Hello,

We make flight batteries, moulded parts and machined parts for farm equipment dealers. They now want a complete crop-spraying drone from us, a multirotor that one contractor and a helper can drive from field to field. We expect to sell 10,000 a year. Our lines can carry dedicated tooling at that volume, but not much hand work per aircraft. It is a mid-priced working tool: cost counts, but not ahead of a season without breakdowns.

It carries 20 litres (20 kg) and must spray a strip about 5 m wide, with at least 4 litres a minute through standard 110-degree flat-fan tips. It flies set tracks by satellite and keeps its own height over the crop. With a full tank it should hover for six minutes and keep a fifth of the charge. If one rotor stops, it must still come down under control. It must also be able to land full.

Ready to fly but without liquid, it may weigh 31 kg, so that two people can lift it. Spread out, it may measure 3 m across the blade tips in any direction. Packed, it must fit a space of 1.4 x 0.75 x 0.9 m in a pickup. Packing, refilling and changing the battery must need no tools. Spray booms get caught in crops and sleeves, so they must take 50 N sideways at their ends.

It has to run on our existing pack: 14 cells, 51.8 V, 18 Ah, 6.4 kg. The body is 82 x 220 x 231 mm, 262 mm wide over its shoulders, with a guide groove 34.4 mm wide and 4 mm deep up each side and the blade contacts facing down from a lug behind its top.

Expect pesticide, dust, full sun and a hose-down every evening.

Please send us a proposal.

Regards

---

**Lift, and what happens when a rotor stops**

The pack weighs 6.4 kg. I give the rest 21.1 kg, so the aircraft is 27.5 kg dry and 47.5 kg with liquid, or 466 N.

Four large rotors would hover most cheaply inside 3 m. If one stops, though, its opposite must idle too, and two rotors cannot hold the aircraft level. Eight would survive easily, but add a third more motors, controllers and folds. With six, a failure leaves four rotors at 466 / 4 = 117 N each. So I want about 130 N per rotor and settle on 132 N. Normal loaded hover is then 78 N, or 59 % of that.

The side rotors sit at x ±434, y ±835 mm and the nose and tail rotors at x ±688. The closest pair is 868 mm apart and leans together a little, so 838 mm propellers leave just under 20 mm between discs in plan. Across the longest diagonal that is 1,882 + 838 = 2,720 mm.

Each disc has 0.55 m². Ideal hover power at 78 N is 590 W, and at a rotor efficiency of 0.75 it is about 790 W. Thrust goes with speed squared, so hover needs about 2,600 rpm and 2.9 N m. Full thrust at 3,400 rpm needs about 4.9 N m. A bought frameless outrunner rated 3.3 N m, 5.4 N m peak, covers the hover without gears. Full thrust leaves 9 % on a guessed efficiency, to be shown on a thrust stand with the pack low. At 75 rpm/V it idles near 3,900 rpm on this pack. I budget 6.2 kW for the whole aircraft, which is 120 A. The pack's 932 Wh, less a fifth, lasts 7.2 minutes.

**Packing six arms into a pickup**

If all six arms swung level, the nose and tail arms would lie across the others. I let those two hang down instead, in front of the frame and behind it, and their 412 mm arms clear the floor. The four side arms fold along the body. The front pins are at z 581 mm and the rear ones at 456 mm, so the front arms pass over the rear ones. Packed, with the rear blades tucked across the nose, I get about 1.22 x 0.64 m, and 0.77 m high over the filler cap. The rear arms snap into clips, but the front ones have only their stops and would swing out on the road. So a 1.2 m strap with a cam buckle comes in the box; it isn't in the model yet. It goes round both front tubes behind the battery, which takes about 1.0 m, and is pulled tight by hand.

A side arm at full thrust puts 132 N x 0.665 m = 88 N m on its fold. One through-pin would push the cables outside, where they chafe. I use two short 8 mm shoulder screws per fold, so the 9 mm loom runs through the middle. On a side arm those pivots alone would see 88 N m / 0.04 m = 2.2 kN each. A threaded sleeve therefore wedges over the ends of the fork and shares the load. Its cone is 4.5 degrees a side with 3 mm of spare travel, which takes up 0.47 mm on the diameter from moulding scatter, swelling and wear. A toggle latch would need setting for each arm. Six turns by hand free it. On the nose and tail arms, lift presses the tongue against its stop.

Forks and tongues are forged 7075, then machined where they bear. The arm tubes are 6061, 35 x 1.5 mm. At the rivet holes a side arm sees 75 N m and about 70 MPa. Carbon tubes would save about half a kilogram over six arms, 1 % of take-off mass, and I don't think a mid-priced machine should pay for that.

**Tank, battery and the frame between them**

Hung wholly below the rails, 20 litres in this plan area would need over 460 mm of depth, and legs to match. So the tank passes between two rails, about 300 mm of it below their top face. Ledges on its wider head rest on the rails. Its centre is 14 mm ahead of the rotor centre, so the trim hardly moves as it empties. It lifts out by its handle, and a dry-break outlet opens as it drops into its dock. The battery slides down behind it, under a turn button.

The rails are 25 x 40 x 2.5 mm box. With three rotors at full thrust at one end, and no relief from weight, they stay under 50 MPa even at the cable slots. Front and rear frames are moulded in PA6-GF30, because each joins three forks, two rails, board posts and a sealed rim in one shot. Glass-filled nylon also makes the motor seats, clamps and pod covers. The frame covers are ASA for the sun, and the radar dome is unfilled ASA. The tank is blow-moulded HDPE. Tubes, bars and rails are sawn and drilled. At 10,000 a year these tools pay. In return the mouldings need draft, even walls and edges that lean where the mould halves meet.

**Blades that fold and still hold**

Each blade turns on a sintered bronze bush between two stamped plates. I estimate 0.11 kg with its centre 180 mm out, so at 3,400 rpm it pulls 0.11 x 0.18 x 356² = 2.5 kN. The cored root leaves 234 mm² beside the bush, or 11 MPa before notches. Whether damp, warm PA6-GF30 bears that for seasons has to be worked out with notches, bending and creep, then shown by an overspeed run.

The motor turns on two 6901 bearings. The speed controller sits under it, and an aluminium bar carries its heat through the deck into the motor base, which stands in the downwash.

**Getting the liquid down**

Booms hang under the four side motors, with both nozzles of each inside the disc so that the downwash carries the drops. That leaves about 1.1 m between the inner nozzles, so two more on the rear legs feed the middle. Four bought diaphragm pumps give 1.5 l/min each at 4 bar. The front pair need about 0.9 l/min each. The rear pair would need 1.6 with the leg nozzles, so they settle near 3.5 bar. The total is about 4.8 l/min.

The drop rods are 22 x 1 mm tube. With 50 N at the crossbar they bend to about 41 MPa at the upper rivet hole, and a push at the bar's far end adds 14 MPa of twist. The crossbar sees about 25 MPa, even if the load turns up or down.

The legs are 22 x 1.5 mm tube, tied across by braces. The 4 mm skids stand on end pads and spring about 7 mm before their screw heads touch.

**Wiring, assembly, service**

Two AWG8 pairs share the 120 A between a distribution board in each frame. Each arm has one loom with AWG12 power and a CAN pair. Hoses are tied under the arms, with slack at the folds. Satellite antennas sit in two cones of the front cover, and the radar that reads crop height hangs between the legs.

The frames go onto the rails first, then boards, the belly with its pumps, and the landing gear. Arms are built aside and bolted on with four M5 screws each. Looms follow, then covers, hoses, propellers, tank and battery. An arm changes as a unit, because its nut plate stays bonded in the frame.

**Check against the brief**

- 20 litres, 20 kg: met; 12.6 litres below the rails' top face and 8.4 in the head make 21 to the brim.
- Dry mass 27.5 kg against 31: met by budget, to be weighed.
- Spread 2.72 m against 3: met.
- Packed 1.22 x 0.64 x 0.77 m against 1.4 x 0.75 x 0.9: met.
- Hover 7.2 minutes against 6, with a fifth left: met by calculation.
- One rotor out: the lift is there at 117 N of 132 N, but it takes about 4.3 N m, above the motors' 3.3 N m rating, so the aircraft must land at once. Heat and control, yaw above all, are to be tested.
- Flow 4.8 l/min against 4: met before hose losses. The 5 m strip is to be tested.
- Boom load of 50 N: met by calculation in rod (under 150 MPa with a threefold notch, against 240 at yield) and crossbar (25 MPa against about 100 for damp nylon); their sockets and the clamp are to be tested.
- Landing full: to be drop-tested.
- Existing pack: its 34.4 mm grooves fit the 34 mm guides; whether it can give 120 A, and nearly 150 A with a rotor out, must be asked of the buyer.
- No tools for packing, refilling or battery: met; sleeves, strap, cap and turn button work by hand.
- Satellite tracks and height over the crop: equipped, to be flown.
- Hose-down, dust and chemicals: gaskets, drains and lacquered boards are there; to be tested.
- Full sun: the frame covers are ASA, but the nylon, HDPE, PP and PC still need UV-stabilised grades.
- A season without breakdowns: missed until the motor seats are stiffer and the leg nozzles hang out of harm's way, and open until the fatigue sums for blades and rear frame are done.
- Mid-range cost and little hand work: not costed; quotes and assembly times are needed before release.

Some weak spots stay open, and two of them must change before release; the model that follows still lacks these changes. A rocking mode of the motor pod lies in the band where blades pass, near 90 Hz in hover, and its damping is assumed, so the first mouldings need a vibration run. The motor seat and its clamp must also be stiffened until the mode, with the nylon damp and warm, lies clear above the 113 Hz that the blades reach at full thrust (2 x 3,400 / 60); how much mass that costs has to be worked out. The rear frame at the tail fork is the most loaded moulding; I estimate just under 50 MPa at full thrust. Its fatigue and creep have to be worked out, and it is still to be tested. The leg nozzles hang 14 mm off the ground on 8 mm plastic stems and will break before a boom does. They must hang upright, higher and nearer the middle, in a bracket that grips the nozzle's body as well as its stem; where has to be worked out, because a 110-degree fan runs out 1.4 mm for each mm it falls and must still pass under the skids. The folded tail pod clears the floor by only 15 mm; whether a ribbed pickup bed calls for longer legs has to be checked. Apart from the battery's own switch there is no wired stop: the handset stops the motors, and pulling the battery isolates everything. Nobody can reach the battery past turning blades. So if nothing valid comes from the handset for two seconds, the flight controller shuts off the pumps, lands the aircraft where it is and stops the motors by itself; on the ground it stops them at once. That is to be tested before anyone works with it.

design.py (build123d, millimetres) builds the pieces and their assembly, and ends with product, the parts list, where each made piece names the folder of its shop programs. Its other words: bodies: what moves as one, the first standing still; joins: how the copies of a body hold; joints: a tree, each at 0 in the pose drawn; stops: copies that meet at the end of a range; order: each copy with the way it comes from, and how far; show: about six seconds of the product at work; carries: the load of its use; yearly: how many are made in a year; spec: the ratings, loads, sizes and flows of such a product; drives: what moves each axis; tools: tool points with their payload; balances: it walks, flies, swims or balances; harnesses: wires and cables with their ends, holds and runs, cut to length. Part 1 of 4:

FILE: design.py
"""Folding six-rotor crop sprayer, 20 litres. The nose points to -x, the left side to -y, and the pads stand on z = 0."""

import math
from collections import defaultdict, namedtuple
from functools import cache

from build123d import *


# ---------------------------------------------------------------- rotor pattern and arms
SIDE_X, SIDE_Y, END_X = 434, 835, 688
SIDE_ARM, END_ARM = 665, 412  # fold pin to motor axis
SIDE_FOLD, END_FOLD, REST_FOLD = 112, 90, 103  # the forks' own stops, and the rear arms' rest
FORK_BACK = {SIDE_FOLD: 41, END_FOLD: 27}  # fold pin to the frame's pad
Arm = namedtuple("Arm", "name x y heading pin_z rise lean roll length fold blades stow")
ARMS = [  # lean: of the motor about the tube; roll: of the hinge; blades, stow: where the blades point, spread and folded
    Arm("nose", -END_X, 0, 180, 562, 2, 0, -90, END_ARM, END_FOLD, 100, 180),
    Arm("front left", -SIDE_X, -SIDE_Y, 247.5, 581, 2, -5, 0, SIDE_ARM, SIDE_FOLD, 23, 180),
    Arm("rear left", SIDE_X, -SIDE_Y, 287.5, 456, 0.6, 2, 180, SIDE_ARM, SIDE_FOLD, 78, 115),
    Arm("tail", END_X, 0, 0, 495, 0.6, 0, -90, END_ARM, END_FOLD, -39, 180),
    Arm("rear right", SIDE_X, SIDE_Y, 72.5, 456, 0.6, -2, 0, SIDE_ARM, SIDE_FOLD, -10, -115),
    Arm("front right", -SIDE_X, SIDE_Y, 112.5, 581, 2, 5, 180, SIDE_ARM, SIDE_FOLD, 23, 180),
]
NOSE, FRONT_LEFT, REAR_LEFT, TAIL, REAR_RIGHT, FRONT_RIGHT = ARMS
TUBE_D, TUBE_WALL, TUBE_START, TUBE_SHORT, GLUE_GAP = 35, 1.5, 52, 58, 0.1

# ---------------------------------------------------------------- fold: x along the arm from the pin, z along the pin
FLANGE, FLANGE_BOLTS, LOOM_HOLE, GROMMET_D, GROMMET_IN = 60, 46, 24, 20, 11
ROOT_OUT, ROOT_HALF, NUT_PLATE, NUT_PLATE_T, PLATE_PLAY = 9.5, 33, 58, 5, 0.7  # the box behind a fork, and the plate in it
FORK_END, FORK_D, FORK_FLAT, SLOT, SLOT_CORNER, SLOT_FLOOR = 48, 52, 22.4, 34, 8, 5
TONGUE_D, TONGUE_FLAT, EAR_GAP, EAR_ROOT, TUNNEL_D, TONGUE_END, TONGUE_RIVET = 40, 15.9, 19, 40, 18, 100, 94
LOCK_D, LOCK_PITCH, LOCK_FROM, LOCK_TO, LOCK_TURNS = 44, 3, 49, 84, 6
SLEEVE_FROM, SLEEVE_TO, SLEEVE_D = 34, 74, 59
CONE_D, CONE_TAPER, TAKE_UP = 49, 4.5, 3  # the turned end of a fork, on which the sleeve wedges with travel to spare
PIVOT_D, PIVOT_SHOULDER, BUSH_D, BUSH_LENGTH = 8, 8, 10, 7
LOOM_D = 9
COWLS = {SIDE_FOLD: [(-12, -70, 31, 35, 8, 14), (22, -70, 30.4, 34.2, 8, 14), (31, -70, 29, 33, 8, 16), (37, -70, 24, 29, 8, 18), (54, -70, -4, 27, 8, 18), (69, -70, -30, 22, 8, 10)],
         END_FOLD: [(9, -70, 31, 34, 8, 14), (22, -70, 30.6, 33.6, 8, 14), (31, -70, 29, 33, 8, 16), (35, -70, 24, 28, 8, 18)]}
COWL_SCREW = {SIDE_FOLD: (17, 0, 23.3), END_FOLD: (17, 0, 27)}  # on top of a fork

# ---------------------------------------------------------------- pod: origin on the arm's axis, under the motor
# A row is z, x from, x to, half width, inboard corner radius, outboard corner radius.
POD_SEAM, DECK_Z, DECK_WALL, CLAMP_Z = 30, 46, 3, 12
DECK = [(POD_SEAM, -66, 68, 62, 34, 50), (38, -65.5, 67, 61.5, 34, 50), (DECK_Z, -57, 57, 56, 48, 50)]
BOWL = [(POD_SEAM, -66, 68, 62, 34, 50), (21, -65.5, 64, 59, 32, 46), (12, -65, 59, 41, 14, 22), (-33, -56, 42, 26, 9, 12), (-37, -52, 38, 22, 7, 9)]
HOOD = [(CLAMP_Z, -192, -50, 20.5, 8, 4), (32, -190, -51, 19.8, 8, 4), (36, -182, -52, 17, 6, 4)]
CLAMP_FROM, CLAMP_TO, CLAMP_HALF, CLAMP_FLANGE = -130, -68, 30, 4
GUSSET_T, GUSSET_Y, GUSSET_SPLAY, GUSSET_SWEEP = 3.4, 15.8, 8, 18  # at the hood's end, inside the pod cover's notch
CLAMP_SCREWS = [(x, y) for x in (-122, -76) for y in (-25, 25)]
BOWL_SCREWS = [(x, y) for x in (-16, 16) for y in (-52, 52)]
ESC_SIZE, ESC_HOLES = (96, 64), [(x, y) for x in (-42, 42) for y in (-27, 27)]
BRIDGE_X, BRIDGE_W, BRIDGE_LENGTH, LEAD_X, LEAD_PITCH = 26, 8, 46, 41.5, 7.2
BRIDGE_WINDOW = (BRIDGE_W + 2 * GLUE_GAP, BRIDGE_LENGTH + 0.8)  # the glue fills the window round the sawn bar
ROD_X, TWIST_X, AERIAL_X, AERIAL_LENGTH = -95, -121, 10, 95
DRAIN_D, POD_DRAIN_X = 4, -44  # at the low end of a pod's floor

# ---------------------------------------------------------------- motor and propeller: z from the deck
MOTOR_D, MOTOR_SCREW_CIRCLE, STATOR_D, STATOR_BORE, STATOR_Z, STATOR_STACK = 108, 46, 100, 68, 8, 15
SLOTS, MAGNETS = 36, 42
SHAFT_D, BEARING_D, BEARING_W, BEARING_TOP = 12, 24, 6, 24  # ball bearing 6901
PIGTAIL, PIGTAIL_D = (15, 40), 9  # where the motor's leads leave it
RING_BORE, BELL_Z, HUB_Z, PILOT_D = 104.6, 28, 39, 16
PROP_D, PROP_PITCH, BLADE_PIVOT, HUB_SCREW, BLADE_SWING = 838, 229, 40, 14, 111
BLADE_CAMBER = 0.06  # the arch of a blade's section, as a share of its chord
BLADE_DROP = 1  # of the arched sections below the root's middle, so that pull and lift cancel each other's bending there
PLATE_T, PLATE_W, PLATE_R, PLATE_HOLE, ROOT_T, ROOT_R, WASHER_T, SPRING_H, SPACER_D = 3, 32, 14, 5.2, 11, 20, 1.6, 0.8, 10
ROOT_WALL, ROOT_TAPER, BLADE_BUSH_D = 4.5, 5, 14  # web, rim and boss of a blade's root; the lean of its flanks in plan
RAMP_FROM, RAMP_TO = 12, 30  # from the pivot: the root's rim runs down into the shank
BLADE = [(10, 32, 4, 0), (28, 42, 6, 0.15), (48, 52, 6, 0.65), (78, 70, 5.8, 1), (121, 75, 5.4, 1), (181, 67, 5.2, 1), (246, 54, 4.4, 1),
         (311, 41, 3.4, 1), (356, 30, 2.6, 1), (PROP_D / 2 - BLADE_PIVOT, 16, 2, 1)]  # from the pivot: x, chord, thickness, share of the full pitch

# ---------------------------------------------------------------- spray booms
ROD_D, ROD_WALL, ROD_TOP, ROD_LENGTH, ROD_RIVET = 22, 1, -21, 230, 14
SOCKET_ROUND = 0.5  # at the bottom of a rod's socket, beyond the rod's end
BAR_H, BAR_HALF, NOZZLE_XS, VALVE_X, EYE_D, PORT_Z = 18, 9, (-185, 80), 27, 16, 11

# ---------------------------------------------------------------- frame, in the product's coordinates
FRAME_WALL, TRAY_WALL, SHELL_WALL, LUG_R, LUG_H, BOARD_T = 3.5, 2.5, 2.2, 5, 8, 1.6
GASKET_T, GASKET_GAP, GASKET_W = 3, 2, 3.5  # closed-cell foam, squeezed by a third
DRAFT, PIN_DRAFT, BOSS_DRAFT, FORGE_DRAFT = 1, 0.6, 3, 1.5
SHUT_OFF, ROOT_ROUND = 3, 1  # the lean of an edge where the mould's halves meet, and the radius at a rib's root
RAIL_IN, RAIL_W, RAIL_H, RAIL_WALL, RAIL_TOP, RAIL_FROM, RAIL_TO = 132, 25, 40, 2.5, 527, -196, 177
RAIL_OUT, RAIL_Y, RAIL_LOW, RAIL_Z = RAIL_IN + RAIL_W, RAIL_IN + RAIL_W / 2, RAIL_TOP - RAIL_H, RAIL_TOP - RAIL_H / 2
FRONT_BOLTS, REAR_BOLTS, KEY_HOLE, WIRE_SLOT = (-184, -120), (112, 160), 12, (-152, 44, 17)  # slot: x, length, width
FRONT_RIM, FRONT_BACK, FRONT_TOP, FRONT_HALF = 614, -107, 643, 162
REAR_RIM, REAR_FRONT, REAR_FLOOR, REAR_ARCH, REAR_TOP, REAR_HALF = RAIL_TOP, 174, 423, 462, 553, 164
FRONT_CROWN = (196, 126, (-246, -190, -90, -80))  # half width at the foot and on top; x of foot, top, top and foot
REAR_CROWN = (172, 76, (150, 160, 233, 260))
ANTENNA_TOP = 693
HUB_BOARD, HUB_HOLES = (110, 46), [(x, y) for x in (-28, 36) for y in (-18.5, 18.5)]
FLIGHT_BOARD, FLIGHT_HOLES = (96, 70), [(x, y) for x in (-43, 43) for y in (-30, 30)]
SPRAY_BOARD, SPRAY_HOLES = (160, 42), [(x, y) for x in (-75, 75) for y in (-16, 16)] + [(0, 16)]
BOARD_LIFT, PACK_VOLTS = 6.5, 51.8
ESC_SOCKETS = {"J1": (-30, 0), "J2": (LEAD_X, 0), "J3": (-20, 0)}  # battery, motor, bus
HUB_SOCKETS = {"J1": (47, 0), "J2": (26, 0), "J3": (-24, 0), "J4": (-46, 0), "J5": (17, 0), "J6": (-15, 0), "J7": (-37, 0), "J8": (4, 16), "J9": (4, -16)}
FLIGHT_SOCKETS = {"J1": (-30, -29), "J2": (30, -29), "J3": (-41, -20), "J4": (-30, 29), "J5": (-43, -12), "J6": (43, 0), "J7": (-43, 21), "J8": (43, 8)}
SPRAY_SOCKETS = {"J1": (-34, -2), "J2": (-21, -2), "J3": (-58, -13), "J4": (-27, -13), "J5": (27, -13), "J6": (58, -13), "J7": (-72, 0), "J8": (68, -4), "J9": (68, 5)}
BELLY_Z = 462
BELLY = [(RAIL_TOP, -214, -116, 117, 20, 10), (BELLY_Z + 3, -212.5, -117.5, 115.5, 19, 9), (BELLY_Z, -210, -120, 113, 17, 7)]
BELLY_SCREWS = [(x, y) for x in (-182, -134) for y in (-124, 124)]
BELLY_DRAINS = [(-128, y) for y in (-60, 60)]  # behind the flow meter
PUMP_X, PUMP_YS, PUMP_H, PUMP_SCREW = -186, (-81, -27, 27, 81), 96, 17
METER_X, METER_HALF, METER_H, METER_SCREW, METER_LEAD = -146, 100, 26, 55, -91
CAMERA_X, CAMERA_SCREW, BELLY_WAY, GEAR_WAYS, GEAR_WAY_D = -225, 22, (-193, -24), [(-130, 85), (-130, 101)], 12
REST_SCREWS = [(x, z) for x in (-41, 41) for z in (RAIL_Z - 10, RAIL_Z + 10)]
HOSE_TEE, TEE_SCREW = (24, RAIL_OUT - 8, 458), 12  # the tee's screw, and its height over the hose

# ---------------------------------------------------------------- battery and tank
BATTERY_FROM, BATTERY_TO, BATTERY_HALF, BATTERY_LOW, BATTERY_TOP = 82, 164, 110, 338, 569
GUIDE_X, SOCKET_X, SOCKET_SCREWS, LATCH_X = 134, 194, [(182, -32), (182, 32)], 220
TANK_X, TANK_DEPTH, TANK_WALL, TANK_R, TANK_LOW, TANK_HALF = -14, 178, 2.5, 18, 227, 127
TANK_HEAD = [(-149, RAIL_TOP), (149, RAIL_TOP), (149, 684), (124, 705), (-68, 705), (-149, 671)]  # y, z
NECK_D, NECK_TILT, MOUTH_Y, MOUTH_Z, CAP_D = 100, 30, -116, 732, 128
NECK_LEAD, NECK_STARTS, RIDGE_Z, RIDGE_H, RIDGE_SPAN, CLAW_SPAN, CAP_TURN = 16, 4, -6.5, 2.6, 62, 20, 63  # the cap's quick thread
HANDLE, HANDLE_D = [(-18, 690), (-10, 742), (118, 742), (127, 676)], 21
HANDLE_FEET = [(0, -17, 695.5), (0, 123, 693.5)]
SUMP_R, SUMP_DEPTH, OUTLET_D = 110, 13, 24
TANK_FEET = [(x, y) for x in (-57, 57) for y in (-94, 94)]

# ---------------------------------------------------------------- landing gear and radar
GEAR_X, LEG_SPAN, LEG_TOP, LEG_RAKE, LEG_SPLAY = 6, 85, 524, 7, 12
LEG_D, LEG_WALL, LEG_FLAT, LEG_KNEE, LEG_BEND, LEG_HOLES = 22, 1.5, 40, 70, 66, (9, 28)
BRACE_Z, BRACE_D, BRACE_WALL, BRACE_START, BRACE_RIVET = 190, 18, 1.5, 22, 13
SKID_Z, SKID_T, SKID_W, SKID_LENGTH, FOOT_SCREW, FOOT_T, FOOT_FLOOR, FOOT_RIVET = 9, 4, 30, 594, 23, 4, 5, 24
PAD_LENGTH, PAD_SCREW, BRACKET_Z, BRACKET_REACH = 64, 28, 102, 56
RADAR_D, RADAR_LOW, RADAR_TOP, RADAR_SCREW, CARRIER_T, CARRIER_W, DOCK_SCREW = 138, 46, 168, 50, 5, 30, 14

# ---------------------------------------------------------------- standard parts
CAP_HEAD = {3: (5.5, 3, 2.5), 4: (7, 4, 3), 5: (8.5, 5, 4)}  # ISO 4762: head, height, key
BUTTON_HEAD = {3: (5.7, 1.65, 2), 4: (7.6, 2.2, 2.5), 5: (9.5, 2.75, 3), 6: (10.5, 3.3, 4)}  # ISO 7380
LOCK_NUT = {4: (7, 3.2, 5), 5: (8, 4.7, 6.2), 6: (10, 5.2, 7)}  # ISO 10511: flats, hexagon, height
PITCH = {3: 0.5, 4: 0.7, 5: 0.8, 6: 1}
CLEAR = {3: 3.4, 4: 4.5, 5: 5.5, 6: 6.6}
INSERT_LENGTH = {3: 6, 4: 6, 5: 7, 6: 8}  # heat-set, 1 mm larger than their thread
RIVET_NUT_D, TAPPING_HOLE, WASHER_M6 = 7, 2.4, (12, 6.4, 1.6)

X, Y, Z = Vector(1, 0, 0), Vector(0, 1, 0), Vector(0, 0, 1)
CUT, KEEP = Mode.SUBTRACT, Mode.INTERSECT
ON, UNDER = (Align.CENTER, Align.CENTER, Align.MIN), (Align.CENTER, Align.CENTER, Align.MAX)
SIDES = (-1, 1)


# ================================================================ features
def sin(degrees):
    return math.sin(math.radians(degrees))


def cos(degrees):
    return math.cos(math.radians(degrees))


def tan(degrees):
    return math.tan(math.radians(degrees))


def spot(place, *point):
    """A point of a place, in the outer coordinates."""
    return (place * Pos(*point)).position


def way(place, direction):
    """A direction of a place, in the outer coordinates."""
    return spot(place, *direction) - place.position


def facing(at, direction):
    """The place at a point whose z runs in a direction."""
    return Plane(Vector(at), z_dir=Vector(direction)).location


def peg(at, d, length, draft=0, along=Z):
    """A boss, pin or bore that starts at a point, d across, and widens by its draft."""
    base = Plane(Vector(at), z_dir=Vector(along))
    return Solid.make_cone(d / 2, d / 2 + length * tan(draft), length, base) if draft else Solid.make_cylinder(d / 2, length, base)


def outline(points, radius=0, plane=Plane.XY):
    """A sketch through corner points, rounded by one radius or by one for each corner."""
    radii = radius if isinstance(radius, list) else [radius] * len(points)
    corners, edges, ends = [Vector(*point) for point in points], [], []
    for before, corner, after, r in zip(corners[-1:] + corners, corners, corners[1:] + corners[:1], radii):
        back, on = (before - corner).normalized(), (after - corner).normalized()
        half = back.get_angle(on) / 2
        ends.append((corner + back * (r / tan(half)), corner + (back + on).normalized() * (r / sin(half) - r), corner + on * (r / tan(half))) if r else (corner,))
    for bend, following in zip(ends, ends[1:] + ends[:1]):
        edges += [Edge.make_three_point_arc(*bend)] if bend[1:] else []
        edges.append(Edge.make_line(bend[-1], following[0]))
    return Face(Wire(edges)).locate(plane.location)


def inset(points, by):
    """The corners of an outline whose sides have all moved inward."""
    corners = [Vector(*p) for p in points]
    hand = math.copysign(1, sum(a.cross(b).Z for a, b in zip(corners, corners[1:] + corners[:1])))
    moved = []
    for before, corner, after in zip(corners[-1:] + corners, corners, corners[1:] + corners[:1]):
        m, n = Z.cross(corner - before).normalized() * hand, Z.cross(after - corner).normalized() * hand
        moved.append(tuple(corner + (m + n) * (by / (1 + m.dot(n))))[:2])
    return moved


def both_sides(half):
    return half + [(x, -y) for x, y in reversed(half)]


def lofted(*sketches, ruled=True):
    with BuildPart() as body:
        loft(sketches, ruled=ruled)
    return body.part


def prism(points, plane, length, radius=0):
    with BuildPart() as body:
        extrude(outline(points, radius, plane), length, dir=plane.z_dir)
    return body.part


def turned(points, radius=0):
    """A body of revolution about z from (r, z) corners."""
    with BuildPart() as body:
        revolve(outline(points, radius, Plane.XZ), Axis.Z)
    return body.part


def hull(rows, wall=0, ruled=True):
    """A body through rows of rounded rectangles, from its rim on. With a wall: the room in it, open at the rim."""
    shift = math.copysign(wall, rows[0][0] - rows[-1][0])
    sketches = []
    for z, x0, x1, half, r0, r1 in rows:
        corners = both_sides([(x0 + wall, wall - half), (x1 - wall, wall - half)])
        sketches.append(outline(corners, [max(r - wall, 0.4) for r in (r0, r1, r1, r0)], Plane.XY.offset(z + shift)))
    return lofted(*sketches, ruled=ruled)


def eased_hull(rows, knuckle, wall=0, reach=1.2):
    """A hull whose sides run through one of its rows in a curve, which starts a reach above it and ends as far below."""
    row = rows[knuckle]
    start, end = ([a + (b - a) * reach / abs(other[0] - row[0]) for a, b in zip(row, other)] for other in (rows[knuckle - 1], rows[knuckle + 1]))
    middle = [(a + 2 * b + c) / 4 for a, b, c in zip(start, row, end)]
    with BuildPart() as body:
        add([hull([*rows[:knuckle], start], wall), hull([start, middle, end], wall, ruled=False), hull([end, *rows[knuckle + 1:]], wall)])
    return body.part


def rib(x0, x1, y, half, root, tip, draft=1.5, radius=0.5):
    """A drafted rib, pad or pocket that narrows from its root to its tip along z."""
    less = abs(tip - root) * tan(draft)
    return Pos(0, y, 0) * hull([(root, x0, x1, half, radius, radius), (tip, x0 + less, x1 - less, half - less, radius, radius)])


def coved(room, radius, levels):
    """The room in a moulding, with the inside corners of its walls rounded. levels: which of its rings of level edges, counted from below."""
    with BuildPart() as body:
        add(room)
        rings = body.edges().filter_by(lambda edge: edge.bounding_box().size.Z < 0.01).group_by(Axis.Z, tol_digits=2)
        fillet([edge for level in levels for edge in rings[level]], radius)
    return body.part


def blend(piece, bodies, radius=ROOT_ROUND):
    """Adds ribs or bosses to the piece that is being built, and rounds their roots."""
    add(bodies)
    fillet(piece.edges(Select.NEW), radius)


def upright(edges):
    return edges.filter_by(lambda edge: edge.bounding_box().size.Z > 0.9 * edge.length)


def insert_bore(at, along, size, depth):
    """The cored hole of a heat-set insert, at the root of its knurl."""
    return peg(at, size + 1 + 1.2 * INSERT_LENGTH[size] * tan(PIN_DRAFT), depth, -PIN_DRAFT, along)


def screw_posts(tops, along, length, hole, d=6.5):
    """Adds cored posts for tapping screws to the piece that is being built."""
    add([peg(top, d, length, DRAFT, along) for top in tops])
    add([peg(top, TAPPING_HOLE, hole, -PIN_DRAFT, along) for top in tops], mode=CUT)


Bore = namedtuple("Bore", "at along d depth tap thread", defaults=(0, 0))


def tapped(at, along, size, thread):
    """A tapped hole, drilled far enough for the tap's lead."""
    return Bore(Vector(at), Vector(along), size - PITCH[size], thread + 1.5 * PITCH[size] + 0.35 * size, size, thread)


def drilled(at, along, d, depth):
    return Bore(Vector(at), Vector(along), d, depth)


@cache
def drill_shape(d, depth, tap, thread):
    mouth = [(d / 2, thread), (tap / 2, thread), (tap / 2, -0.5)] if tap else [(d / 2, -0.5)]
    return turned([(0, -0.5), (0, depth), (d / 2, depth - 0.3 * d), *mouth])


def drill(holes):
    """Cuts holes into the piece that is being built; the depth is that of the drill's point."""
    add([facing(hole.at, hole.along) * drill_shape(*hole[2:]) for hole in holes], mode=CUT)


# ================================================================ places
def root(arm):
    """On the fold pin: x along the arm, z up."""
    reach = arm.length * cos(arm.rise)
    return Pos(arm.x - reach * cos(arm.heading), arm.y - reach * sin(arm.heading), arm.pin_z) * Rot(0, 0, arm.heading) * Rot(0, -arm.rise, 0)


def hinge(arm):
    """On the fold pin: z along the pin; the arm folds toward y."""
    return root(arm) * Rot(arm.roll, 0, 0)


def pad(arm):
    return root(arm) * Pos(-FORK_BACK[arm.fold], 0, 0)


def pod(arm):
    return root(arm) * Pos(arm.length, 0, 0) * Rot(arm.lean, 0, 0)


def leg_top(end, side):
    """On the rail's outer face: x outward, z down the leg's flattened end."""
    return Plane((GEAR_X + end * LEG_SPAN, side * RAIL_OUT, LEG_TOP), x_dir=Y * side, z_dir=(end * sin(LEG_RAKE), 0, -cos(LEG_RAKE))).location


SHIN = Pos(LEG_D / 2 + LEG_BEND * (1 - cos(LEG_SPLAY)), 0, LEG_KNEE + LEG_BEND * sin(LEG_SPLAY)) * Rot(0, LEG_SPLAY, 0)  # where a leg's bend ends


def down_leg(z):
    """How far below its bend a leg passes a height."""
    return ((leg_top(1, 1) * SHIN).position.Z - z) / (cos(LEG_RAKE) * cos(LEG_SPLAY))


def on_leg(end, side, z):
    """On a leg's axis at a height: z up the leg, x inboard."""
    return leg_top(end, side) * SHIN * Pos(0, 0, down_leg(z)) * Rot(0, 180, 0)


SKID_TOP = SKID_Z + SKID_T
FOOT_X, FOOT_Y = on_leg(1, 1, SKID_TOP).position.X - GEAR_X, on_leg(1, 1, SKID_TOP).position.Y
BRACE_X, BRACE_Y = on_leg(1, 1, BRACE_Z).position.X - GEAR_X, on_leg(1, 1, BRACE_Z).position.Y
SHIN_LENGTH = down_leg(SKID_TOP) - FOOT_FLOOR
CARRIER_TOP = BRACE_Z - BRACE_D / 2
MOUTH = Pos(0, MOUTH_Y, MOUTH_Z) * Rot(NECK_TILT, 0, 0)  # in the tank's coordinates
FRONT_HUB = Pos(-150, -52, RAIL_TOP + FRAME_WALL + BOARD_LIFT) * Rot(0, 0, -90)
REAR_HUB = Pos(210.5, 0, REAR_ARCH + FRAME_WALL + BOARD_LIFT) * Rot(0, 0, 90)
FLIGHT = Pos(-152, 62, RAIL_TOP + FRAME_WALL + BOARD_LIFT) * Rot(0, 0, 90)
SPRAY = Pos(-146, 0, BELLY_Z + TRAY_WALL + BOARD_LIFT) * Rot(0, 0, 90)
LATCH = Pos(LATCH_X, 0, BATTERY_TOP)
MOTOR_SCREWS = [(MOTOR_SCREW_CIRCLE / 2 * cos(a), MOTOR_SCREW_CIRCLE / 2 * sin(a)) for a in (45, 135, 225, 315)]
FLANGE_SCREWS = [(y * FLANGE_BOLTS / 2, z * FLANGE_BOLTS / 2) for y in SIDES for z in SIDES]


# ================================================================ frame
def wall_behind(arm, rim, out=ROOT_OUT):
    """The two corners of a frame's rim behind an arm's pad."""
    return [tuple(spot(pad(arm), -out, y, rim - arm.pin_z))[:2] for y in (ROOT_HALF + 5, -ROOT_HALF - 5)]


def lugs(plan, spots):
    """The cover screws: each lies outside one side of the rim, at a share of its length, left and right."""
    ring = inset(plan, 1 - LUG_R)
    return both_sides([tuple(a + (b - a) * share for a, b in zip(ring[side], ring[side + 1])) for side, share in spots])


FRONT_PLAN = both_sides([(FRONT_BACK, -FRONT_HALF), *wall_behind(FRONT_LEFT, FRONT_RIM), wall_behind(NOSE, FRONT_RIM)[0]])
REAR_PLAN = both_sides([(REAR_FRONT, -REAR_HALF), wall_behind(REAR_LEFT, REAR_RIM, ROOT_OUT + 3)[0], wall_behind(TAIL, REAR_RIM)[1]])
FRONT_LUGS = lugs(FRONT_PLAN, [(0, 0.65), (2, 0.2), (2, 0.85)])
REAR_LUGS = lugs(REAR_PLAN, [(-1, 0.78), (1, 0.15), (1, 0.85)])
FRONT_POSTS = [spot(FRONT_HUB, *p) for p in HUB_HOLES] + [spot(FLIGHT, *p) for p in FLIGHT_HOLES]
REAR_POSTS = [spot(REAR_HUB, *p) for p in HUB_HOLES]
PAD_LOW = -FLANGE / 2 - 1
CHIN = [(PAD_LOW, -16, 52, ROOT_HALF, 2, 16), (PAD_LOW - 4, -16, 51.5, ROOT_HALF - 0.1, 2, 16), (PAD_LOW - 20, -16, 0, ROOT_HALF - 0.3, 2, 2)]
RAIL_BOSS, BELLY_BOSS, LEDGE_T, LEDGE_SLOPE = 9.5, 7, 4.4, 37
LIP_H, KEEL_H = 20, 9  # the ribs beside and under the tail's fork


def tub(plan, floor, rim, wall=0):
    """The drafted body of a frame. With a wall: the room in it."""
    return lofted(*(outline(inset(plan, wall + (rim - z) * tan(DRAFT)), max(5 - wall, 2), Plane.XY.offset(z)) for z in (floor + wall, rim + wall)))


def rear_tub(wall=0, cove=0):
    """The rear frame arches over the gap between its low arm roots."""
    arch = [(-132, REAR_FLOOR - 10), (132, REAR_FLOOR - 10), (70, REAR_ARCH), (-70, REAR_ARCH)]
    with BuildPart() as body:
        add(tub(REAR_PLAN, REAR_FLOOR, REAR_RIM, wall))
        add(prism(inset(arch, -wall), Plane.YZ, 300, [0, 0, 12 + wall, 12 + wall]), mode=CUT)
        if cove:
            fillet(body.edges().filter_by(Axis.X).group_by(Axis.Z)[0], 2 * cove)
            floor = body.faces().filter_by(lambda face: face.normal_at().Z < -0.5)
            fillet(floor.edges().filter_by(lambda edge: edge.bounding_box().size.Y > 0.1), cove)
    return body.part


def fork_pad(arm, start, length, flank=PIN_DRAFT):
    """The flat on which a fork is bolted. It leans in by the arm's rise, which is its draft."""
    high = 115
    top = ROOT_HALF + high * tan(flank)
    return pad(arm) * prism([(-ROOT_HALF, PAD_LOW), (ROOT_HALF, PAD_LOW), (top, PAD_LOW + high), (-top, PAD_LOW + high)], Plane.YZ.offset(start), length)


def pad_flare(arm, side, top):
    """Leans one edge of a pad's face, along which the mould's halves meet, without thickening the wall behind it."""
    wedge = [(0, side * ROOT_HALF), (0, side * (ROOT_HALF - 6)), (-8, side * (ROOT_HALF - 6))]
    with BuildPart() as flare:
        extrude(outline(wedge, plane=Plane.XY.offset(PAD_LOW)), top - pad(arm).position.Z - PAD_LOW, dir=(0, side * sin(SHUT_OFF), cos(SHUT_OFF)))
    return pad(arm) * flare.part


def plate_pocket(arm, plan, rim):
    """Between a fork's pad and the frame's wall; the nut plate slides in from below."""
    top, half = rim - FRAME_WALL - pad(arm).position.Z + 0.3, NUT_PLATE / 2 + PLATE_PLAY
    corners = [(side * (half + (NUT_PLATE / 2 - z) * tan(PIN_DRAFT)), z) for side, z in ((-1, -60), (1, -60), (1, top), (-1, top))]
    with BuildPart() as pocket:
        add(pad(arm) * prism(corners, Plane.YZ.offset(-FRAME_WALL - 16), 16))
        add(tub(plan, rim - 150, rim), mode=CUT)
        fillet(pocket.edges() - pocket.faces().sort_by(Axis.Z)[0].edges(), PLATE_PLAY)
    return pocket.part


def chin_pocket(arm, wall, cove=0):
    with BuildPart() as pocket:
        add(hull(CHIN, wall))
        split(bisect_by=Plane.YZ.offset(cove / 2))
        if cove:
            fillet(pocket.faces().sort_by(Axis.X)[0].edges().sort_by(Axis.Z)[:-1], cove)
    return pad(arm) * pocket.part


def rail_notch(side):
    half, top = RAIL_W / 2 + 0.1, RAIL_W / 2 + 0.1 + 50 * tan(DRAFT)
    return Pos(0, side * RAIL_Y, RAIL_LOW) * prism([(-half, 0), (half, 0), (top, 50), (-top, 50)], Plane.YZ.offset(REAR_FRONT - 2), 7)


def pad_holes(arm, depth=24):
    inward = way(pad(arm), -X)
    return [drilled(pad(arm).position, inward, GROMMET_D, depth)] + [drilled(spot(pad(arm), 0, y, z), inward, CLEAR[5], 6) for y, z in FLANGE_SCREWS]


FRONT_ARMS, REAR_ARMS = (NOSE, FRONT_LEFT, FRONT_RIGHT), (TAIL, REAR_LEFT, REAR_RIGHT)
FRONT_BOSSES = [(x, side * RAIL_Y, RAIL_TOP + RAIL_BOSS) for x in FRONT_BOLTS for side in SIDES]
REAR_BOSSES = [(x, side * RAIL_Y, RAIL_LOW - RAIL_BOSS) for x in REAR_BOLTS for side in SIDES]
BELLY_BOSSES = [(x, y, RAIL_TOP + BELLY_BOSS) for x, y in BELLY_SCREWS]


def cover_lugs(plan, screws, rim):
    lug = hull([(z, less - LUG_R, LUG_R, LUG_R - less, 4.4, 0.5) for z, less in ((0, 0), (-LUG_H, 0.25))])
    add([Plane((x, y, rim), x_dir=outline(plan).closest_points((x, y, 0))[0] - (x, y, 0)).location * lug for x, y in screws])
    add([peg((x, y, rim), 2 * LUG_R - 2.4, GASKET_GAP, -BOSS_DRAFT) for x, y in screws])  # the cover seats on these, not on its gasket
    add([insert_bore((x, y, rim + GASKET_GAP), -Z, 3, LUG_H + GASKET_GAP) for x, y in screws], mode=CUT)


@cache
def front_moulding():
    body, boxes = tub(FRONT_PLAN, RAIL_TOP, FRONT_RIM), [fork_pad(arm, -15, 15) for arm in FRONT_ARMS]
    with BuildPart() as frame:
        add([body, *boxes])
        split(bisect_by=Plane.XY.offset(FRONT_RIM), keep=Keep.BOTTOM)
        fillet(upright(new_edges(body, *boxes, combined=frame.part)).sort_by(Axis.X)[:-2], FRAME_WALL / 2)  # the rearmost flanks run into the body's own round
        add([pad_flare(arm, side, FRONT_RIM + 1) for arm in FRONT_ARMS for side in SIDES])
        split(bisect_by=Plane.XY.offset(FRONT_RIM), keep=Keep.BOTTOM)
        for arm in (FRONT_LEFT, FRONT_RIGHT):  # gussets under the forks
            add(pad(arm) * hull(CHIN))
            add(chin_pocket(arm, TRAY_WALL, 0.8), mode=CUT)
        add([plate_pocket(arm, FRONT_PLAN, FRONT_RIM) for arm in FRONT_ARMS], mode=CUT)
        add(coved(tub(FRONT_PLAN, RAIL_TOP, FRONT_RIM, FRAME_WALL), FRAME_WALL / 2, [0]), mode=CUT)
        cover_lugs(FRONT_PLAN, FRONT_LUGS, FRONT_RIM)
        screw_posts(FRONT_POSTS, -Z, BOARD_LIFT + 1, BOARD_LIFT + 1)
        blend(frame, [peg(top, 12.5, RAIL_BOSS - 1, BOSS_DRAFT, -Z) for top in FRONT_BOSSES] + [peg(top, 10, BELLY_BOSS - 1, BOSS_DRAFT, -Z) for top in BELLY_BOSSES])
        stay = [(RAIL_TOP + 1, -14, -3.5, 1.8, 0.5, 0.5), (FRONT_RIM - 3, -7, -2, 0.9, 0.5, 0.5)]  # four keep the back wall from buckling
        knee = [(RAIL_TOP + z, x, z / 55 - 3.5, 1.8 - z * tan(PIN_DRAFT), 0.5, 0.5) for z, x in ((1, -93), (7.5, -92.5), (9, -13.5), (84, -7))]
        blend(frame, [Pos(FRONT_BACK, y, 0) * hull(stay) for y in (-52, 8.5)])
        for side in SIDES:  # ribs
            blend(frame, Pos(FRONT_BACK, side * 113, 0) * hull(knee))
            blend(frame, Pos(0, side * 32, 0) * hull([(RAIL_TOP + 1, -234, -204, 1.7, 0.5, 0.5), (FRONT_RIM - 3, -235.5, -228, 0.9, 0.5, 0.5)]))
            boss = Pos(FRONT_BOLTS[0], side * RAIL_Y, RAIL_TOP)
            for turn, reach in ((160, 13.2), (112, 13.6)):  # they hang the front rail screw on both walls
                add(boss * Rot(0, 0, side * turn) * hull([(1, 5, reach, 1.8, 0.5, 0.5), (RAIL_BOSS - 0.5, 5.2, reach + 0.1, 1.7, 0.5, 0.5)]))
                add(boss * Rot(0, 0, side * turn) * hull([(2, 7.6, reach + 0.2, 1.6, 0.5, 0.5), (45, 9, reach + 0.8, 1.1, 0.5, 0.5)]))
        add([peg(top, CLEAR[6] + 0.2, RAIL_BOSS, -PIN_DRAFT, -Z) for top in FRONT_BOSSES] + [insert_bore(top, -Z, 4, BELLY_BOSS) for top in BELLY_BOSSES], mode=CUT)
        with BuildSketch(Plane.XY.offset(RAIL_TOP)):
            with Locations([(WIRE_SLOT[0], side * RAIL_Y) for side in SIDES]):
                SlotOverall(*WIRE_SLOT[1:])
            with Locations(BELLY_WAY):
                Circle(10)
            with Locations((CAMERA_X, 0)):
                Circle(5)
        extrude(amount=FRAME_WALL, taper=-2, mode=CUT)
    return frame.part


FRONT_HOLES = (
    [hole for arm in FRONT_ARMS for hole in pad_holes(arm)]
    + [drilled((CAMERA_X, side * CAMERA_SCREW, RAIL_TOP), Z, CLEAR[4], 6) for side in SIDES]
    + [drilled(spot(pad(arm), 5, 0, PAD_LOW - 21), Z, 4, 11) for arm in (FRONT_LEFT, FRONT_RIGHT)]  # drains
)
REAR_HOLES = (
    pad_holes(TAIL) + pad_holes(REAR_LEFT, 42) + pad_holes(REAR_RIGHT, 42)
    + [drilled((186, side * y, REAR_FLOOR), Z, 3, 13) for side in SIDES for y in (129, 148)]  # drains
)


def finished(blank, holes):
    """A moulding, forging or sawn length after the drill jig."""
    with BuildPart() as piece:
        add(blank)
        drill(holes)
    return piece.part


@cache
def make_front_frame():
    return finished(front_moulding(), FRONT_HOLES)


def post_core(x, y, more=0):
    """Hollows a post of the battery socket from below."""
    return peg((x, y, REAR_RIM - 13 + more), 4 + 2 * more, REAR_RIM - REAR_ARCH, DRAFT, -Z)


def ledge_web(side):
    """The corners of the web that leads a ledge's pull into the fork's box."""
    return [(REAR_FRONT + x, side * y) for x, y in ((-39, RAIL_OUT - 2), (3, RAIL_OUT - 2), (12, REAR_HALF - 5), (18, REAR_HALF + 10), (-4, REAR_HALF + 5))]


def brim_lip(side):
    """Under the brim's edge, from the tail fork's box to the next lug: it carries the fork's push out to the gusset."""
    rows = [(REAR_RIM - z, -2, end, 1.5 - z * tan(DRAFT), 0.5, 0.5) for z, end in ((1, 19), (LUG_H - 1, 18.9), (LIP_H, 2))]
    return Pos(pad(TAIL).position.X - 2.5, side * ROOT_HALF, 0) * Rot(0, 0, side * 85) * hull(rows)


def keel(side):
    """A flank of the tail fork's box runs on under the floor, and spreads its pull."""
    half = (ROOT_HALF - NUT_PLATE / 2 - PLATE_PLAY - (NUT_PLATE / 2 - PAD_LOW) * tan(PIN_DRAFT)) / 2
    rows = [(PAD_LOW, -44, 0, half, 0.5, 0.5), (PAD_LOW - KEEL_H, -17, -12, half - KEEL_H * tan(PIN_DRAFT), 0.5, 0.5)]
    return pad(TAIL) * Pos(0, side * (ROOT_HALF - half), 0) * hull(rows)


@cache
def rear_moulding():
    body, boxes, wall = rear_tub(), [fork_pad(arm, -17, 17) for arm in REAR_ARMS], REAR_FRONT + 3
    with BuildPart() as frame:
        for side in SIDES:  # ledges that carry the rails
            add(rib(REAR_BOLTS[0] - 9, wall + 3, side * RAIL_Y, 12.3, RAIL_LOW, RAIL_LOW - 61, PIN_DRAFT, 1.5))
            add(coved(rib(REAR_BOLTS[0] - 14, wall + 4, side * RAIL_Y, 8, RAIL_LOW - 63, RAIL_LOW - LEDGE_T, PIN_DRAFT, 2.5), 2, [-1]), mode=CUT)
            extrude(outline(ledge_web(side), 0.5, Plane.XY.offset(RAIL_LOW)), LEDGE_T - 0.4, dir=-Z, taper=2)
            corner = [(REAR_FRONT + x, side * (REAR_HALF + y)) for x, y in ((-0.6, -8), (-0.6, 0.7), (11, -3.1), (14.8, 9), (17, 8.6), (13, -7))]  # over the web the draft turns round
            add(lofted(*(outline(inset(corner, (z - RAIL_LOW) * tan(PIN_DRAFT)), [0.5, 5, 0.3, 0.5, 0.5, 0.5], Plane.XY.offset(z)) for z in (RAIL_LOW - 1, REAR_RIM))))
        split(bisect_by=Plane((REAR_BOLTS[0] - 7, 0, RAIL_LOW - 13), z_dir=(sin(LEDGE_SLOPE), 0, cos(LEDGE_SLOPE))))
        for arm in (REAR_LEFT, REAR_RIGHT):
            split(bisect_by=Plane(pad(arm).position, z_dir=way(pad(arm), -X)))
        add([peg(top, 12, RAIL_BOSS - 1, BOSS_DRAFT) for top in REAR_BOSSES])
        add([peg(top, CLEAR[6] + 0.2, RAIL_BOSS, -PIN_DRAFT) for top in REAR_BOSSES], mode=CUT)
        ledges = frame.part
        add([body, *boxes])
        split(bisect_by=Plane.XY.offset(REAR_RIM), keep=Keep.BOTTOM)
        fillet(upright(new_edges(ledges, body, *boxes, combined=frame.part)), ROOT_ROUND)
        add([pad_flare(arm, side, RAIL_LOW - 0.5 if side * arm.y > 0 else REAR_RIM + 1) for arm in REAR_ARMS for side in SIDES])  # two end in the ledges' webs
        brim = both_sides([(236, -118), (252, -118), (254, -60), (248, -31)])  # stiffens the rim beside the tail's fork
        extrude(outline(brim, 1, Plane.XY.offset(REAR_RIM)), FRAME_WALL, dir=-Z, taper=2)
        split(bisect_by=Plane.XY.offset(REAR_RIM), keep=Keep.BOTTOM)
        add([plate_pocket(arm, REAR_PLAN, REAR_RIM) for arm in REAR_ARMS], mode=CUT)
        add([stiffener(side) for stiffener in (brim_lip, keel) for side in SIDES])
        add(rear_tub(FRAME_WALL, FRAME_WALL / 2), mode=CUT)
        add([rail_notch(side) for side in SIDES], mode=CUT)
        for side in SIDES:  # a growing chamfer leans the notch's edge, along which the mould's halves meet
            wedge = [(REAR_FRONT + x, side * (RAIL_IN + y)) for x, y in ((-1, -1.8), (4, 3.2), (-1, 3.2))]
            extrude(outline(wedge, plane=Plane.XY.offset(RAIL_LOW)), RAIL_H + 1, dir=(-tan(DRAFT), -side * tan(SHUT_OFF), 1), mode=CUT)
        cover_lugs(REAR_PLAN, REAR_LUGS, REAR_RIM)
        screw_posts(REAR_POSTS, -Z, BOARD_LIFT + 1, BOARD_LIFT + 1)
        for x, y in SOCKET_SCREWS:  # posts of the battery socket, narrow where they meet the wall
            sections = [outline(both_sides([(wall - 0.5, 1.9 - r), (x + r, -r - 0.8)]), [0.3, 0.85 * r, 0.85 * r, 0.3], Plane.XY.offset(z)) for z, r in ((REAR_ARCH + 1, 5.1), (REAR_RIM, 4))]
            blend(frame, Pos(0, y, 0) * lofted(*sections))
            add([post_core(x, y), peg((x, y, REAR_RIM), TAPPING_HOLE, 11, -PIN_DRAFT, -Z)], mode=CUT)
        with Locations([(0, side * 60) for side in SIDES]):  # gussets of the tail's wall
            blend(frame, hull([(REAR_ARCH + 1, wall, 239, 1.9, 0.5, 0.5), (REAR_ARCH + 20, wall, 239.4, 1.7, 0.5, 0.5), (REAR_RIM, 229, 240, 1.25, 0.5, 0.5)]))
        for side in SIDES:  # the ledges' inner webs run on, and turn into the side walls
            web = [(x, side * y) for x, y in ((wall - 0.8, RAIL_IN - 0.4), (230, RAIL_IN - 0.4), (233.5, 142), (230, 143), (227.4, RAIL_IN + 3.4), (wall - 0.8, RAIL_IN + 3.4))]
            blend(frame, lofted(*(outline(inset(web, (z - REAR_FLOOR) * tan(PIN_DRAFT)), 0.5, Plane.XY.offset(z)) for z in (REAR_FLOOR + 1, RAIL_LOW))))
    return frame.part


@cache
def make_rear_frame():
    return finished(rear_moulding(), REAR_HOLES)


NUT_PLATE_HOLES = [drilled((0, 0, 0), Z, LOOM_HOLE, 13)] + [tapped((x, y, 0), Z, 5, NUT_PLATE_T + 2) for x, y in FLANGE_SCREWS]


@cache
def make_nut_plate():
    return flat_bar(NUT_PLATE, NUT_PLATE, NUT_PLATE_T, NUT_PLATE_HOLES)


LEG_SCREWS = [(p.X, p.Z) for p in (spot(leg_top(end, 1), 0, 0, z) for end in SIDES for z in LEG_HOLES)]
GUIDE_SCREWS = [(GUIDE_X, RAIL_Z - 10), (GUIDE_X, RAIL_Z + 10)]


def rail_holes(side):
    """About the rail's own axis. Opposite each frame screw lies a hole for its head and the key."""
    holes = [drilled((x, side * RAIL_W / 2, z - RAIL_Z), Y * -side, RIVET_NUT_D, 6) for x, z in LEG_SCREWS + REST_SCREWS]
    holes += [drilled((x, -side * RAIL_W / 2, z - RAIL_Z), Y * side, RIVET_NUT_D, 6) for x, z in GUIDE_SCREWS]
    for xs, up in ((FRONT_BOLTS, 1), (REAR_BOLTS, -1)):
        holes += [drilled((x, 0, up * RAIL_H / 2), Z * -up, CLEAR[6], 6) for x in xs] + [drilled((x, 0, -up * RAIL_H / 2), Z * up, KEY_HOLE, 8) for x in xs]
    return holes


@cache
def make_rail(side):
    with BuildPart() as rail:
        with BuildSketch(Plane.YZ.offset(RAIL_FROM)):
            RectangleRounded(RAIL_W, RAIL_H, 3)
            RectangleRounded(RAIL_W - 2 * RAIL_WALL, RAIL_H - 2 * RAIL_WALL, 3 - RAIL_WALL, mode=CUT)
        extrude(amount=RAIL_TO - RAIL_FROM)
        with BuildSketch():
            with Locations((WIRE_SLOT[0], 0)):
                SlotOverall(*WIRE_SLOT[1:])
        extrude(amount=RAIL_H, mode=CUT)
        drill(rail_holes(side))
    return rail.part


SOCKET_HALF, SOCKET_W = 24, 24
SOCKET_PLAN = inset(both_sides([(-SOCKET_W / 2, -SOCKET_HALF), (SOCKET_W / 2, -SOCKET_HALF)]), -GASKET_W)


def gasket_edges(plan):
    """The corners and their radius, outside and inside."""
    r = 6.5 if plan is SOCKET_PLAN else 5
    return (plan, r), (inset(plan, GASKET_W), r - GASKET_W)


def gasket(plan):
    outer, inner = gasket_edges(plan)
    with BuildPart() as seal:  # self-adhesive
        with BuildSketch():
            add(outline(*outer))
            add(outline(*inner), mode=CUT)
        extrude(amount=GASKET_T, dir=Z)
    return seal.part


@cache
def make_front_gasket():
    return gasket(FRONT_PLAN)


@cache
def make_rear_gasket():
    return gasket(REAR_PLAN)


@cache
def make_socket_gasket():
    return gasket(SOCKET_PLAN)


def hood(plan, crown, high, wall, cove=0):
    """The raised middle of a cover, from the gasket up. With a wall: the room under it."""
    foot, top, lengthwise = crown
    with BuildPart() as body:
        for (a, b, c, e), plane, mode in (((-foot, -top, top, foot), Plane.YZ, Mode.ADD), (lengthwise, Plane.XZ, KEEP)):
            profile = [(a, -20), (a, 3), (b, high), (c, high), (e, 3), (e, -20)]
            add(prism(inset(profile, wall), plane.offset(-300), 600, [0, 0, 14 - wall, 14 - wall, 0, 0]), mode=mode)
        loft([outline(inset(plan, 0.5 + wall + z * tan(2)), 5 - wall, Plane.XY.offset(z)) for z in (-wall, high + 1)], ruled=True, mode=KEEP)
        if cove:
            fillet(body.edges(Select.NEW), cove)
    return body.part


def antenna_seat(arm):
    """On the front cover's underside, over a fold pin; x points outboard."""
    return Pos(root(arm).position.X, root(arm).position.Y, 0) * Rot(0, 0, arm.heading)


DUCT, DUCT_PLUG, LEAD_Z = [(0, -80, -8, 9, 4, 4), (12, -79, -9, 7.5, 4, 4)], (-57, -49), 5  # the plug lies over the gasket
FRONT_HIGH = FRONT_TOP - FRONT_RIM - GASKET_GAP

def antenna_cone(wall=0, cove=0):
    """The cone over a satellite antenna, and the duct of its lead."""
    high = ANTENNA_TOP - FRONT_RIM - GASKET_GAP
    cone = [(0, -wall)] + [(r - wall, z - wall) for r, z in ((24, 0), (23, 17), (18.5, 21), (11, high - 3), (8.5, high))] + [(0, high - wall)]
    with BuildPart() as body:
        add(turned(cone, [0, 0, cove, ROOT_ROUND, cove, cove, 0]))
        add(coved(hull(DUCT, wall), cove, [-1]) if cove else hull(DUCT, wall))
    return body.part


def front_hood(wall, cove=0):
    """The room under the front cover."""
    with BuildPart() as body:
        add(hood(FRONT_PLAN, FRONT_CROWN, FRONT_HIGH, wall, cove))
        add([antenna_seat(arm) * antenna_cone(wall, cove) for arm in (FRONT_LEFT, FRONT_RIGHT)])
    return body.part


COVER_SLOT = 4.6


def cover_flange(plan, screws, ears=()):
    """The screws' slots point to the middle, so that cover and frame may shrink differently."""
    middle = sum(x for x, _ in screws) / len(screws)
    with BuildPart() as flange:
        with BuildSketch():
            add(outline(plan, 5))
            with Locations(screws):
                Circle(LUG_R)
            for arm in ears:
                with Locations(antenna_seat(arm) * Pos(-30, 0)):
                    SlotCenterToCenter(60, 52)
            for x, y in screws:
                with Locations((x, y)):
                    SlotOverall(COVER_SLOT, CLEAR[3], rotation=math.degrees(math.atan2(y, x - middle)), mode=CUT)
        extrude(amount=TRAY_WALL, dir=Z)
    return flange.part


@cache
def make_front_cover():
    with BuildPart() as cover:
        add(cover_flange(FRONT_PLAN, FRONT_LUGS, (FRONT_LEFT, FRONT_RIGHT)))
        blend(cover, [antenna_seat(arm) * antenna_cone() for arm in (FRONT_LEFT, FRONT_RIGHT)])
        add(hood(FRONT_PLAN, FRONT_CROWN, FRONT_HIGH, 0))
        add(front_hood(SHELL_WALL, SHELL_WALL / 2), mode=CUT)
    return cover.part


REAR_HIGH, LATCH_POST = REAR_TOP - REAR_RIM - GASKET_GAP, BATTERY_TOP - REAR_TOP
GATE_FLAT = REAR_LUGS[0][0] - LUG_R + 0.5  # on the tips of the lugs behind the battery


@cache
def make_rear_cover():
    with BuildPart() as ribs:  # they lead the latch's pull into the back wall
        add([rib(LATCH_X - 9, LATCH_X + 30, y, 0.95, REAR_HIGH, REAR_HIGH - 14, DRAFT) for y in (-5.5, 0, 5.5)])
        add(hood(REAR_PLAN, REAR_CROWN, REAR_HIGH, 1.5), mode=KEEP)
    with BuildPart() as cover:
        add(cover_flange(REAR_PLAN, REAR_LUGS))
        split(bisect_by=Plane.YZ.offset(GATE_FLAT))
        add(hood(REAR_PLAN, REAR_CROWN, REAR_HIGH, 0))
        add(hood(REAR_PLAN, REAR_CROWN, REAR_HIGH, SHELL_WALL, 0.7), mode=CUT)
        blend(cover, ribs.solids(), 0.6)
        blend(cover, peg((LATCH_X, 0, REAR_HIGH + LATCH_POST), 14, LATCH_POST + 1, DRAFT, -Z))
        add(insert_bore((LATCH_X, 0, REAR_HIGH + LATCH_POST), -Z, 6, LATCH_POST - 1), mode=CUT)
        with BuildSketch(Plane.XY.offset(REAR_HIGH)):  # the battery socket looks through here
            with Locations((SOCKET_X, 0)):
                RectangleRounded(SOCKET_W + 1, 2 * SOCKET_HALF + 1, 3)
        extrude(amount=-SHELL_WALL, mode=CUT)
    return cover.part


SPRAY_POSTS = [spot(SPRAY, *p) for p in SPRAY_HOLES]
PUMP_SCREWS = [(PUMP_X, y + side * PUMP_SCREW) for y in PUMP_YS for side in SIDES]
METER_SCREWS = [(METER_X, side * METER_SCREW) for side in SIDES]


@cache
def make_belly():
    with BuildPart() as belly:
        add(hull(BELLY))
        blend(belly, rib(-192, -124, 0, RAIL_IN - 1.5, RAIL_TOP, RAIL_TOP - 3, 2, 6), 1.5)
        add(coved(hull(BELLY, TRAY_WALL), 3, (0, 1)), mode=CUT)
        blend(belly, [rib(-211, -169, y, 1.2, BELLY_Z + 2.2, BELLY_Z + 12, DRAFT) for y in (-54, 0, 54)])
        screw_posts(SPRAY_POSTS, -Z, BOARD_LIFT + 1, BOARD_LIFT + 0.8)
        with BuildSketch(Plane.XY.offset(BELLY_Z)):
            with Locations(PUMP_SCREWS + METER_SCREWS):
                Circle(CLEAR[4] / 2)
            with Locations([(PUMP_X, y) for y in PUMP_YS] + [(METER_X, METER_LEAD)]):
                Circle(6.5)
            with Locations(GEAR_WAYS):
                Circle(GEAR_WAY_D / 2)
            with Locations(BELLY_DRAINS):
                Circle(DRAIN_D / 2)
        extrude(amount=TRAY_WALL, mode=CUT)
        add([peg((x, y, RAIL_TOP), CLEAR[4], 3, 0, -Z) for x, y in BELLY_SCREWS], mode=CUT)
    return belly.part


FOLDED = hinge(REAR_RIGHT) * Rot(0, 0, REST_FOLD)
STOWED = spot(FOLDED, FOLDED.position.X / -way(FOLDED, X).X, 0, 0)  # a folded rear arm's axis, abreast of its rest
CLIP_H, CLIP_FOOT = 24, 3  # from the clip's sole to the tube's axis, and to the rivet's head
REST_PAD, REST_H = Pos(0, STOWED.Z - RAIL_Z, 0), STOWED.Y - CLIP_H - RAIL_OUT


def rest_pad(wall=0):
    return REST_PAD * hull([(0, -12, 12, 13, 4, 4), (REST_H, -10, 10, 11, 4, 4)], wall)


@cache
def make_arm_rest():
    """Lies on the rail's outer face, z outward, y up. Its pad carries the clip of the folded rear arm; the hose tee hangs behind its apron."""
    with BuildPart() as rest:
        with BuildSketch() as plate:
            RectangleRounded(104, 36, 5)
            with Locations((0, -40)):
                RectangleRounded(28, 60, 4)
            with Locations((0, HOSE_TEE[2] - RAIL_Z)):
                SlotCenterToCenter(2 * HOSE_TEE[0], 14)
            fillet(plate.vertices().filter_by_position(Axis.X, -15, 15).filter_by_position(Axis.Y, -60, 0), 3)
            with Locations([(x, z - RAIL_Z) for x, z in REST_SCREWS]):
                Circle(CLEAR[5] / 2, mode=CUT)
            with Locations([(side * HOSE_TEE[0], HOSE_TEE[2] - RAIL_Z) for side in SIDES]):
                Circle(CLEAR[4] / 2, mode=CUT)
        extrude(amount=3)
        blend(rest, [rest_pad(), *(rib(-34, 34, y, 1.3, 2, 12) for y in (-12, 12)), *(rib(x - 1.4, x + 1.4, -12, 28, 2, 16) for x in (-7, 7))])
        add([coved(rest_pad(TRAY_WALL), 1.2, [-1]), REST_PAD * peg((0, 0, REST_H), 4.1, TRAY_WALL, DRAFT, -Z)], mode=CUT)
    return rest.part


GUIDE_T = RAIL_IN - BATTERY_HALF - 0.5
GUIDE = [(0, -17, 17, RAIL_H / 2, 3, 3), (GUIDE_T + 4, -16.5, 16.5, RAIL_H / 2 - 0.3, 3, 3)]


@cache
def make_battery_guide():
    """Lies on the rail's inner face, z inward. Its walls run in a groove of the battery, whose shoulder rests on it."""
    with BuildPart() as guide:
        add(hull(GUIDE))
        add(coved(rib(-14.3, 14.3, 0, RAIL_H / 2 - 2.5, GUIDE_T + 4, 3, DRAFT, 2), 1.5, [0]), mode=CUT)
        with Locations([(0, z - RAIL_Z) for _, z in GUIDE_SCREWS]):
            Hole(CLEAR[5] / 2)
    return guide.part


LATCH_T = PIVOT_SHOULDER - 0.5


@cache
def make_battery_latch():
    """A turn button: its nose lies over the battery's lug."""
    with BuildPart() as latch:
        add(rib(-24, 20, 0, 8.5, 0, 4, 2, 6))
        add(peg((0, 0, 0), 16, LATCH_T, -2))
        add([rib(x0, x1, 0, 1.8, 3, 16, 2, 1.2) for x0, x1 in ((-22, -9.5), (9.5, 19))])
        add(peg((0, 0, 0), PIVOT_D + 0.2, LATCH_T, 0.6), mode=CUT)
    return latch.part


# ================================================================ fold
def fork_stop(fold):
    """The flange's face: its edge meets the tongue at the end of the fold."""
    return -(TONGUE_D / 2 - FLANGE / 2 * cos(fold)) / sin(fold)


def fork_body(fold):
    """As forged."""
    back, face = -FORK_BACK[fold], fork_stop(fold)
    flat = FORK_FLAT * (1 + (FORK_END - back) * tan(FORGE_DRAFT) / (FORK_D / 2))
    with BuildPart() as fork:
        add(peg((FORK_END, 0, 0), FORK_D, FORK_END - back, FORGE_DRAFT, -X))
        chamfer(fork.faces().sort_by(Axis.X)[-1].edges(), 0.6)
        add(prism(both_sides([(back, -flat), (FORK_END, -FORK_FLAT)]), Plane.XZ.offset(-FLANGE), 2 * FLANGE), mode=KEEP)
        with BuildSketch():  # the tongue's shoulder swings round the open side
            Rectangle(FLANGE, FLANGE, align=Align.MIN)
            Circle(FORK_END + 0.2, mode=CUT)
        extrude(amount=FLANGE, both=True, mode=CUT)
        with BuildSketch(Plane.YZ.offset(back)):
            RectangleRounded(FLANGE, FLANGE, 7)
        extrude(amount=face - back, taper=2)
    return fork.part


def cone_radius(x):
    return CONE_D / 2 + (FORK_END - x) * tan(CONE_TAPER)


CONE_TO = SLEEVE_FROM - TAKE_UP - 1
CONE = [(FORK_END, CONE_D / 2 - 0.6), (FORK_END - 0.6, cone_radius(FORK_END - 0.6)), (CONE_TO, cone_radius(CONE_TO)), (CONE_TO - 2, FORK_D / 2 + 1.6)]  # x, r


def fork_slot(fold):
    """What the bull-nose cutter leaves between the cheeks. Its floor is the stop of the open arm."""
    with BuildPart() as slot:
        add(prism(both_sides([(fork_stop(fold), -SLOT / 2), (FORK_END + 20, -SLOT / 2)]), Plane.XZ.offset(-FLANGE), FLANGE + TONGUE_D / 2, SLOT_CORNER))
        fillet(slot.faces().sort_by(Axis.Y)[0].edges(), SLOT_FLOOR)
    return slot.part


def fork_holes(fold):
    x, _, high = COWL_SCREW[fold]
    tops = (Z, -Z) if fold == SIDE_FOLD else (-Y,)
    flange = [drilled((-FORK_BACK[fold], y, z), X, CLEAR[5], 10) for y, z in FLANGE_SCREWS] + [drilled(X * -FORK_BACK[fold], X, LOOM_HOLE, 16)]
    return flange + [tapped(X * x + top * high, -top, 4, 8.5) for top in tops]


@cache
def make_fork(fold):
    with BuildPart() as fork:
        add(fork_body(fold))
        revolve(outline([*CONE, (FORK_END, CONE[-1][1])]), Axis.X, mode=CUT)
        add(fork_slot(fold), mode=CUT)
        Cylinder(BUSH_D / 2, FLANGE, mode=CUT)  # H7, for the flanged bushes
        drill(fork_holes(fold))
    return fork.part


def cowl_well(fold, more=0):
    return peg(Vector(COWL_SCREW[fold]) + Z * (SHELL_WALL - more), 8.6 + 2 * more, 30, DRAFT)


def cowl_gap(side, more=0):
    """Where the arm swings out of the cowl."""
    return rib(-90, 90, side * 50, 73.5 + more, -30, 27.5 + more, SHUT_OFF)


def cowl_end(fold):
    return Plane((0.2 - FORK_BACK[fold], 0, COWLS[fold][0][0]), z_dir=(1, 0, -tan(PIN_DRAFT)))


def cowl_mouth(more=0):
    return Pos(205, 0, 0) * Rot(180, 0, 0) * saddle(FORK_D / 2 + 0.9 + more, 30)


@cache
def make_cowl(fold, side=0):
    """Fairs a fork into the frame: z up, from the fold pin. side: the way in y that the arm folds, 0 if down."""
    with BuildPart() as boss:
        add(cowl_well(fold, SHELL_WALL))
        add(hull(COWLS[fold], 1), mode=KEEP)
    with BuildPart() as cowl:
        add(hull(COWLS[fold]))
        add(coved(hull(COWLS[fold], 1.8), 2, (2, -1)), mode=CUT)
        add([cowl_mouth()] + [cowl_gap(side)] * abs(side), mode=CUT)
        split(bisect_by=cowl_end(fold))
        add(boss.part)
        add([cowl_well(fold), peg(COWL_SCREW[fold], CLEAR[4], 5)], mode=CUT)
    return cowl.part
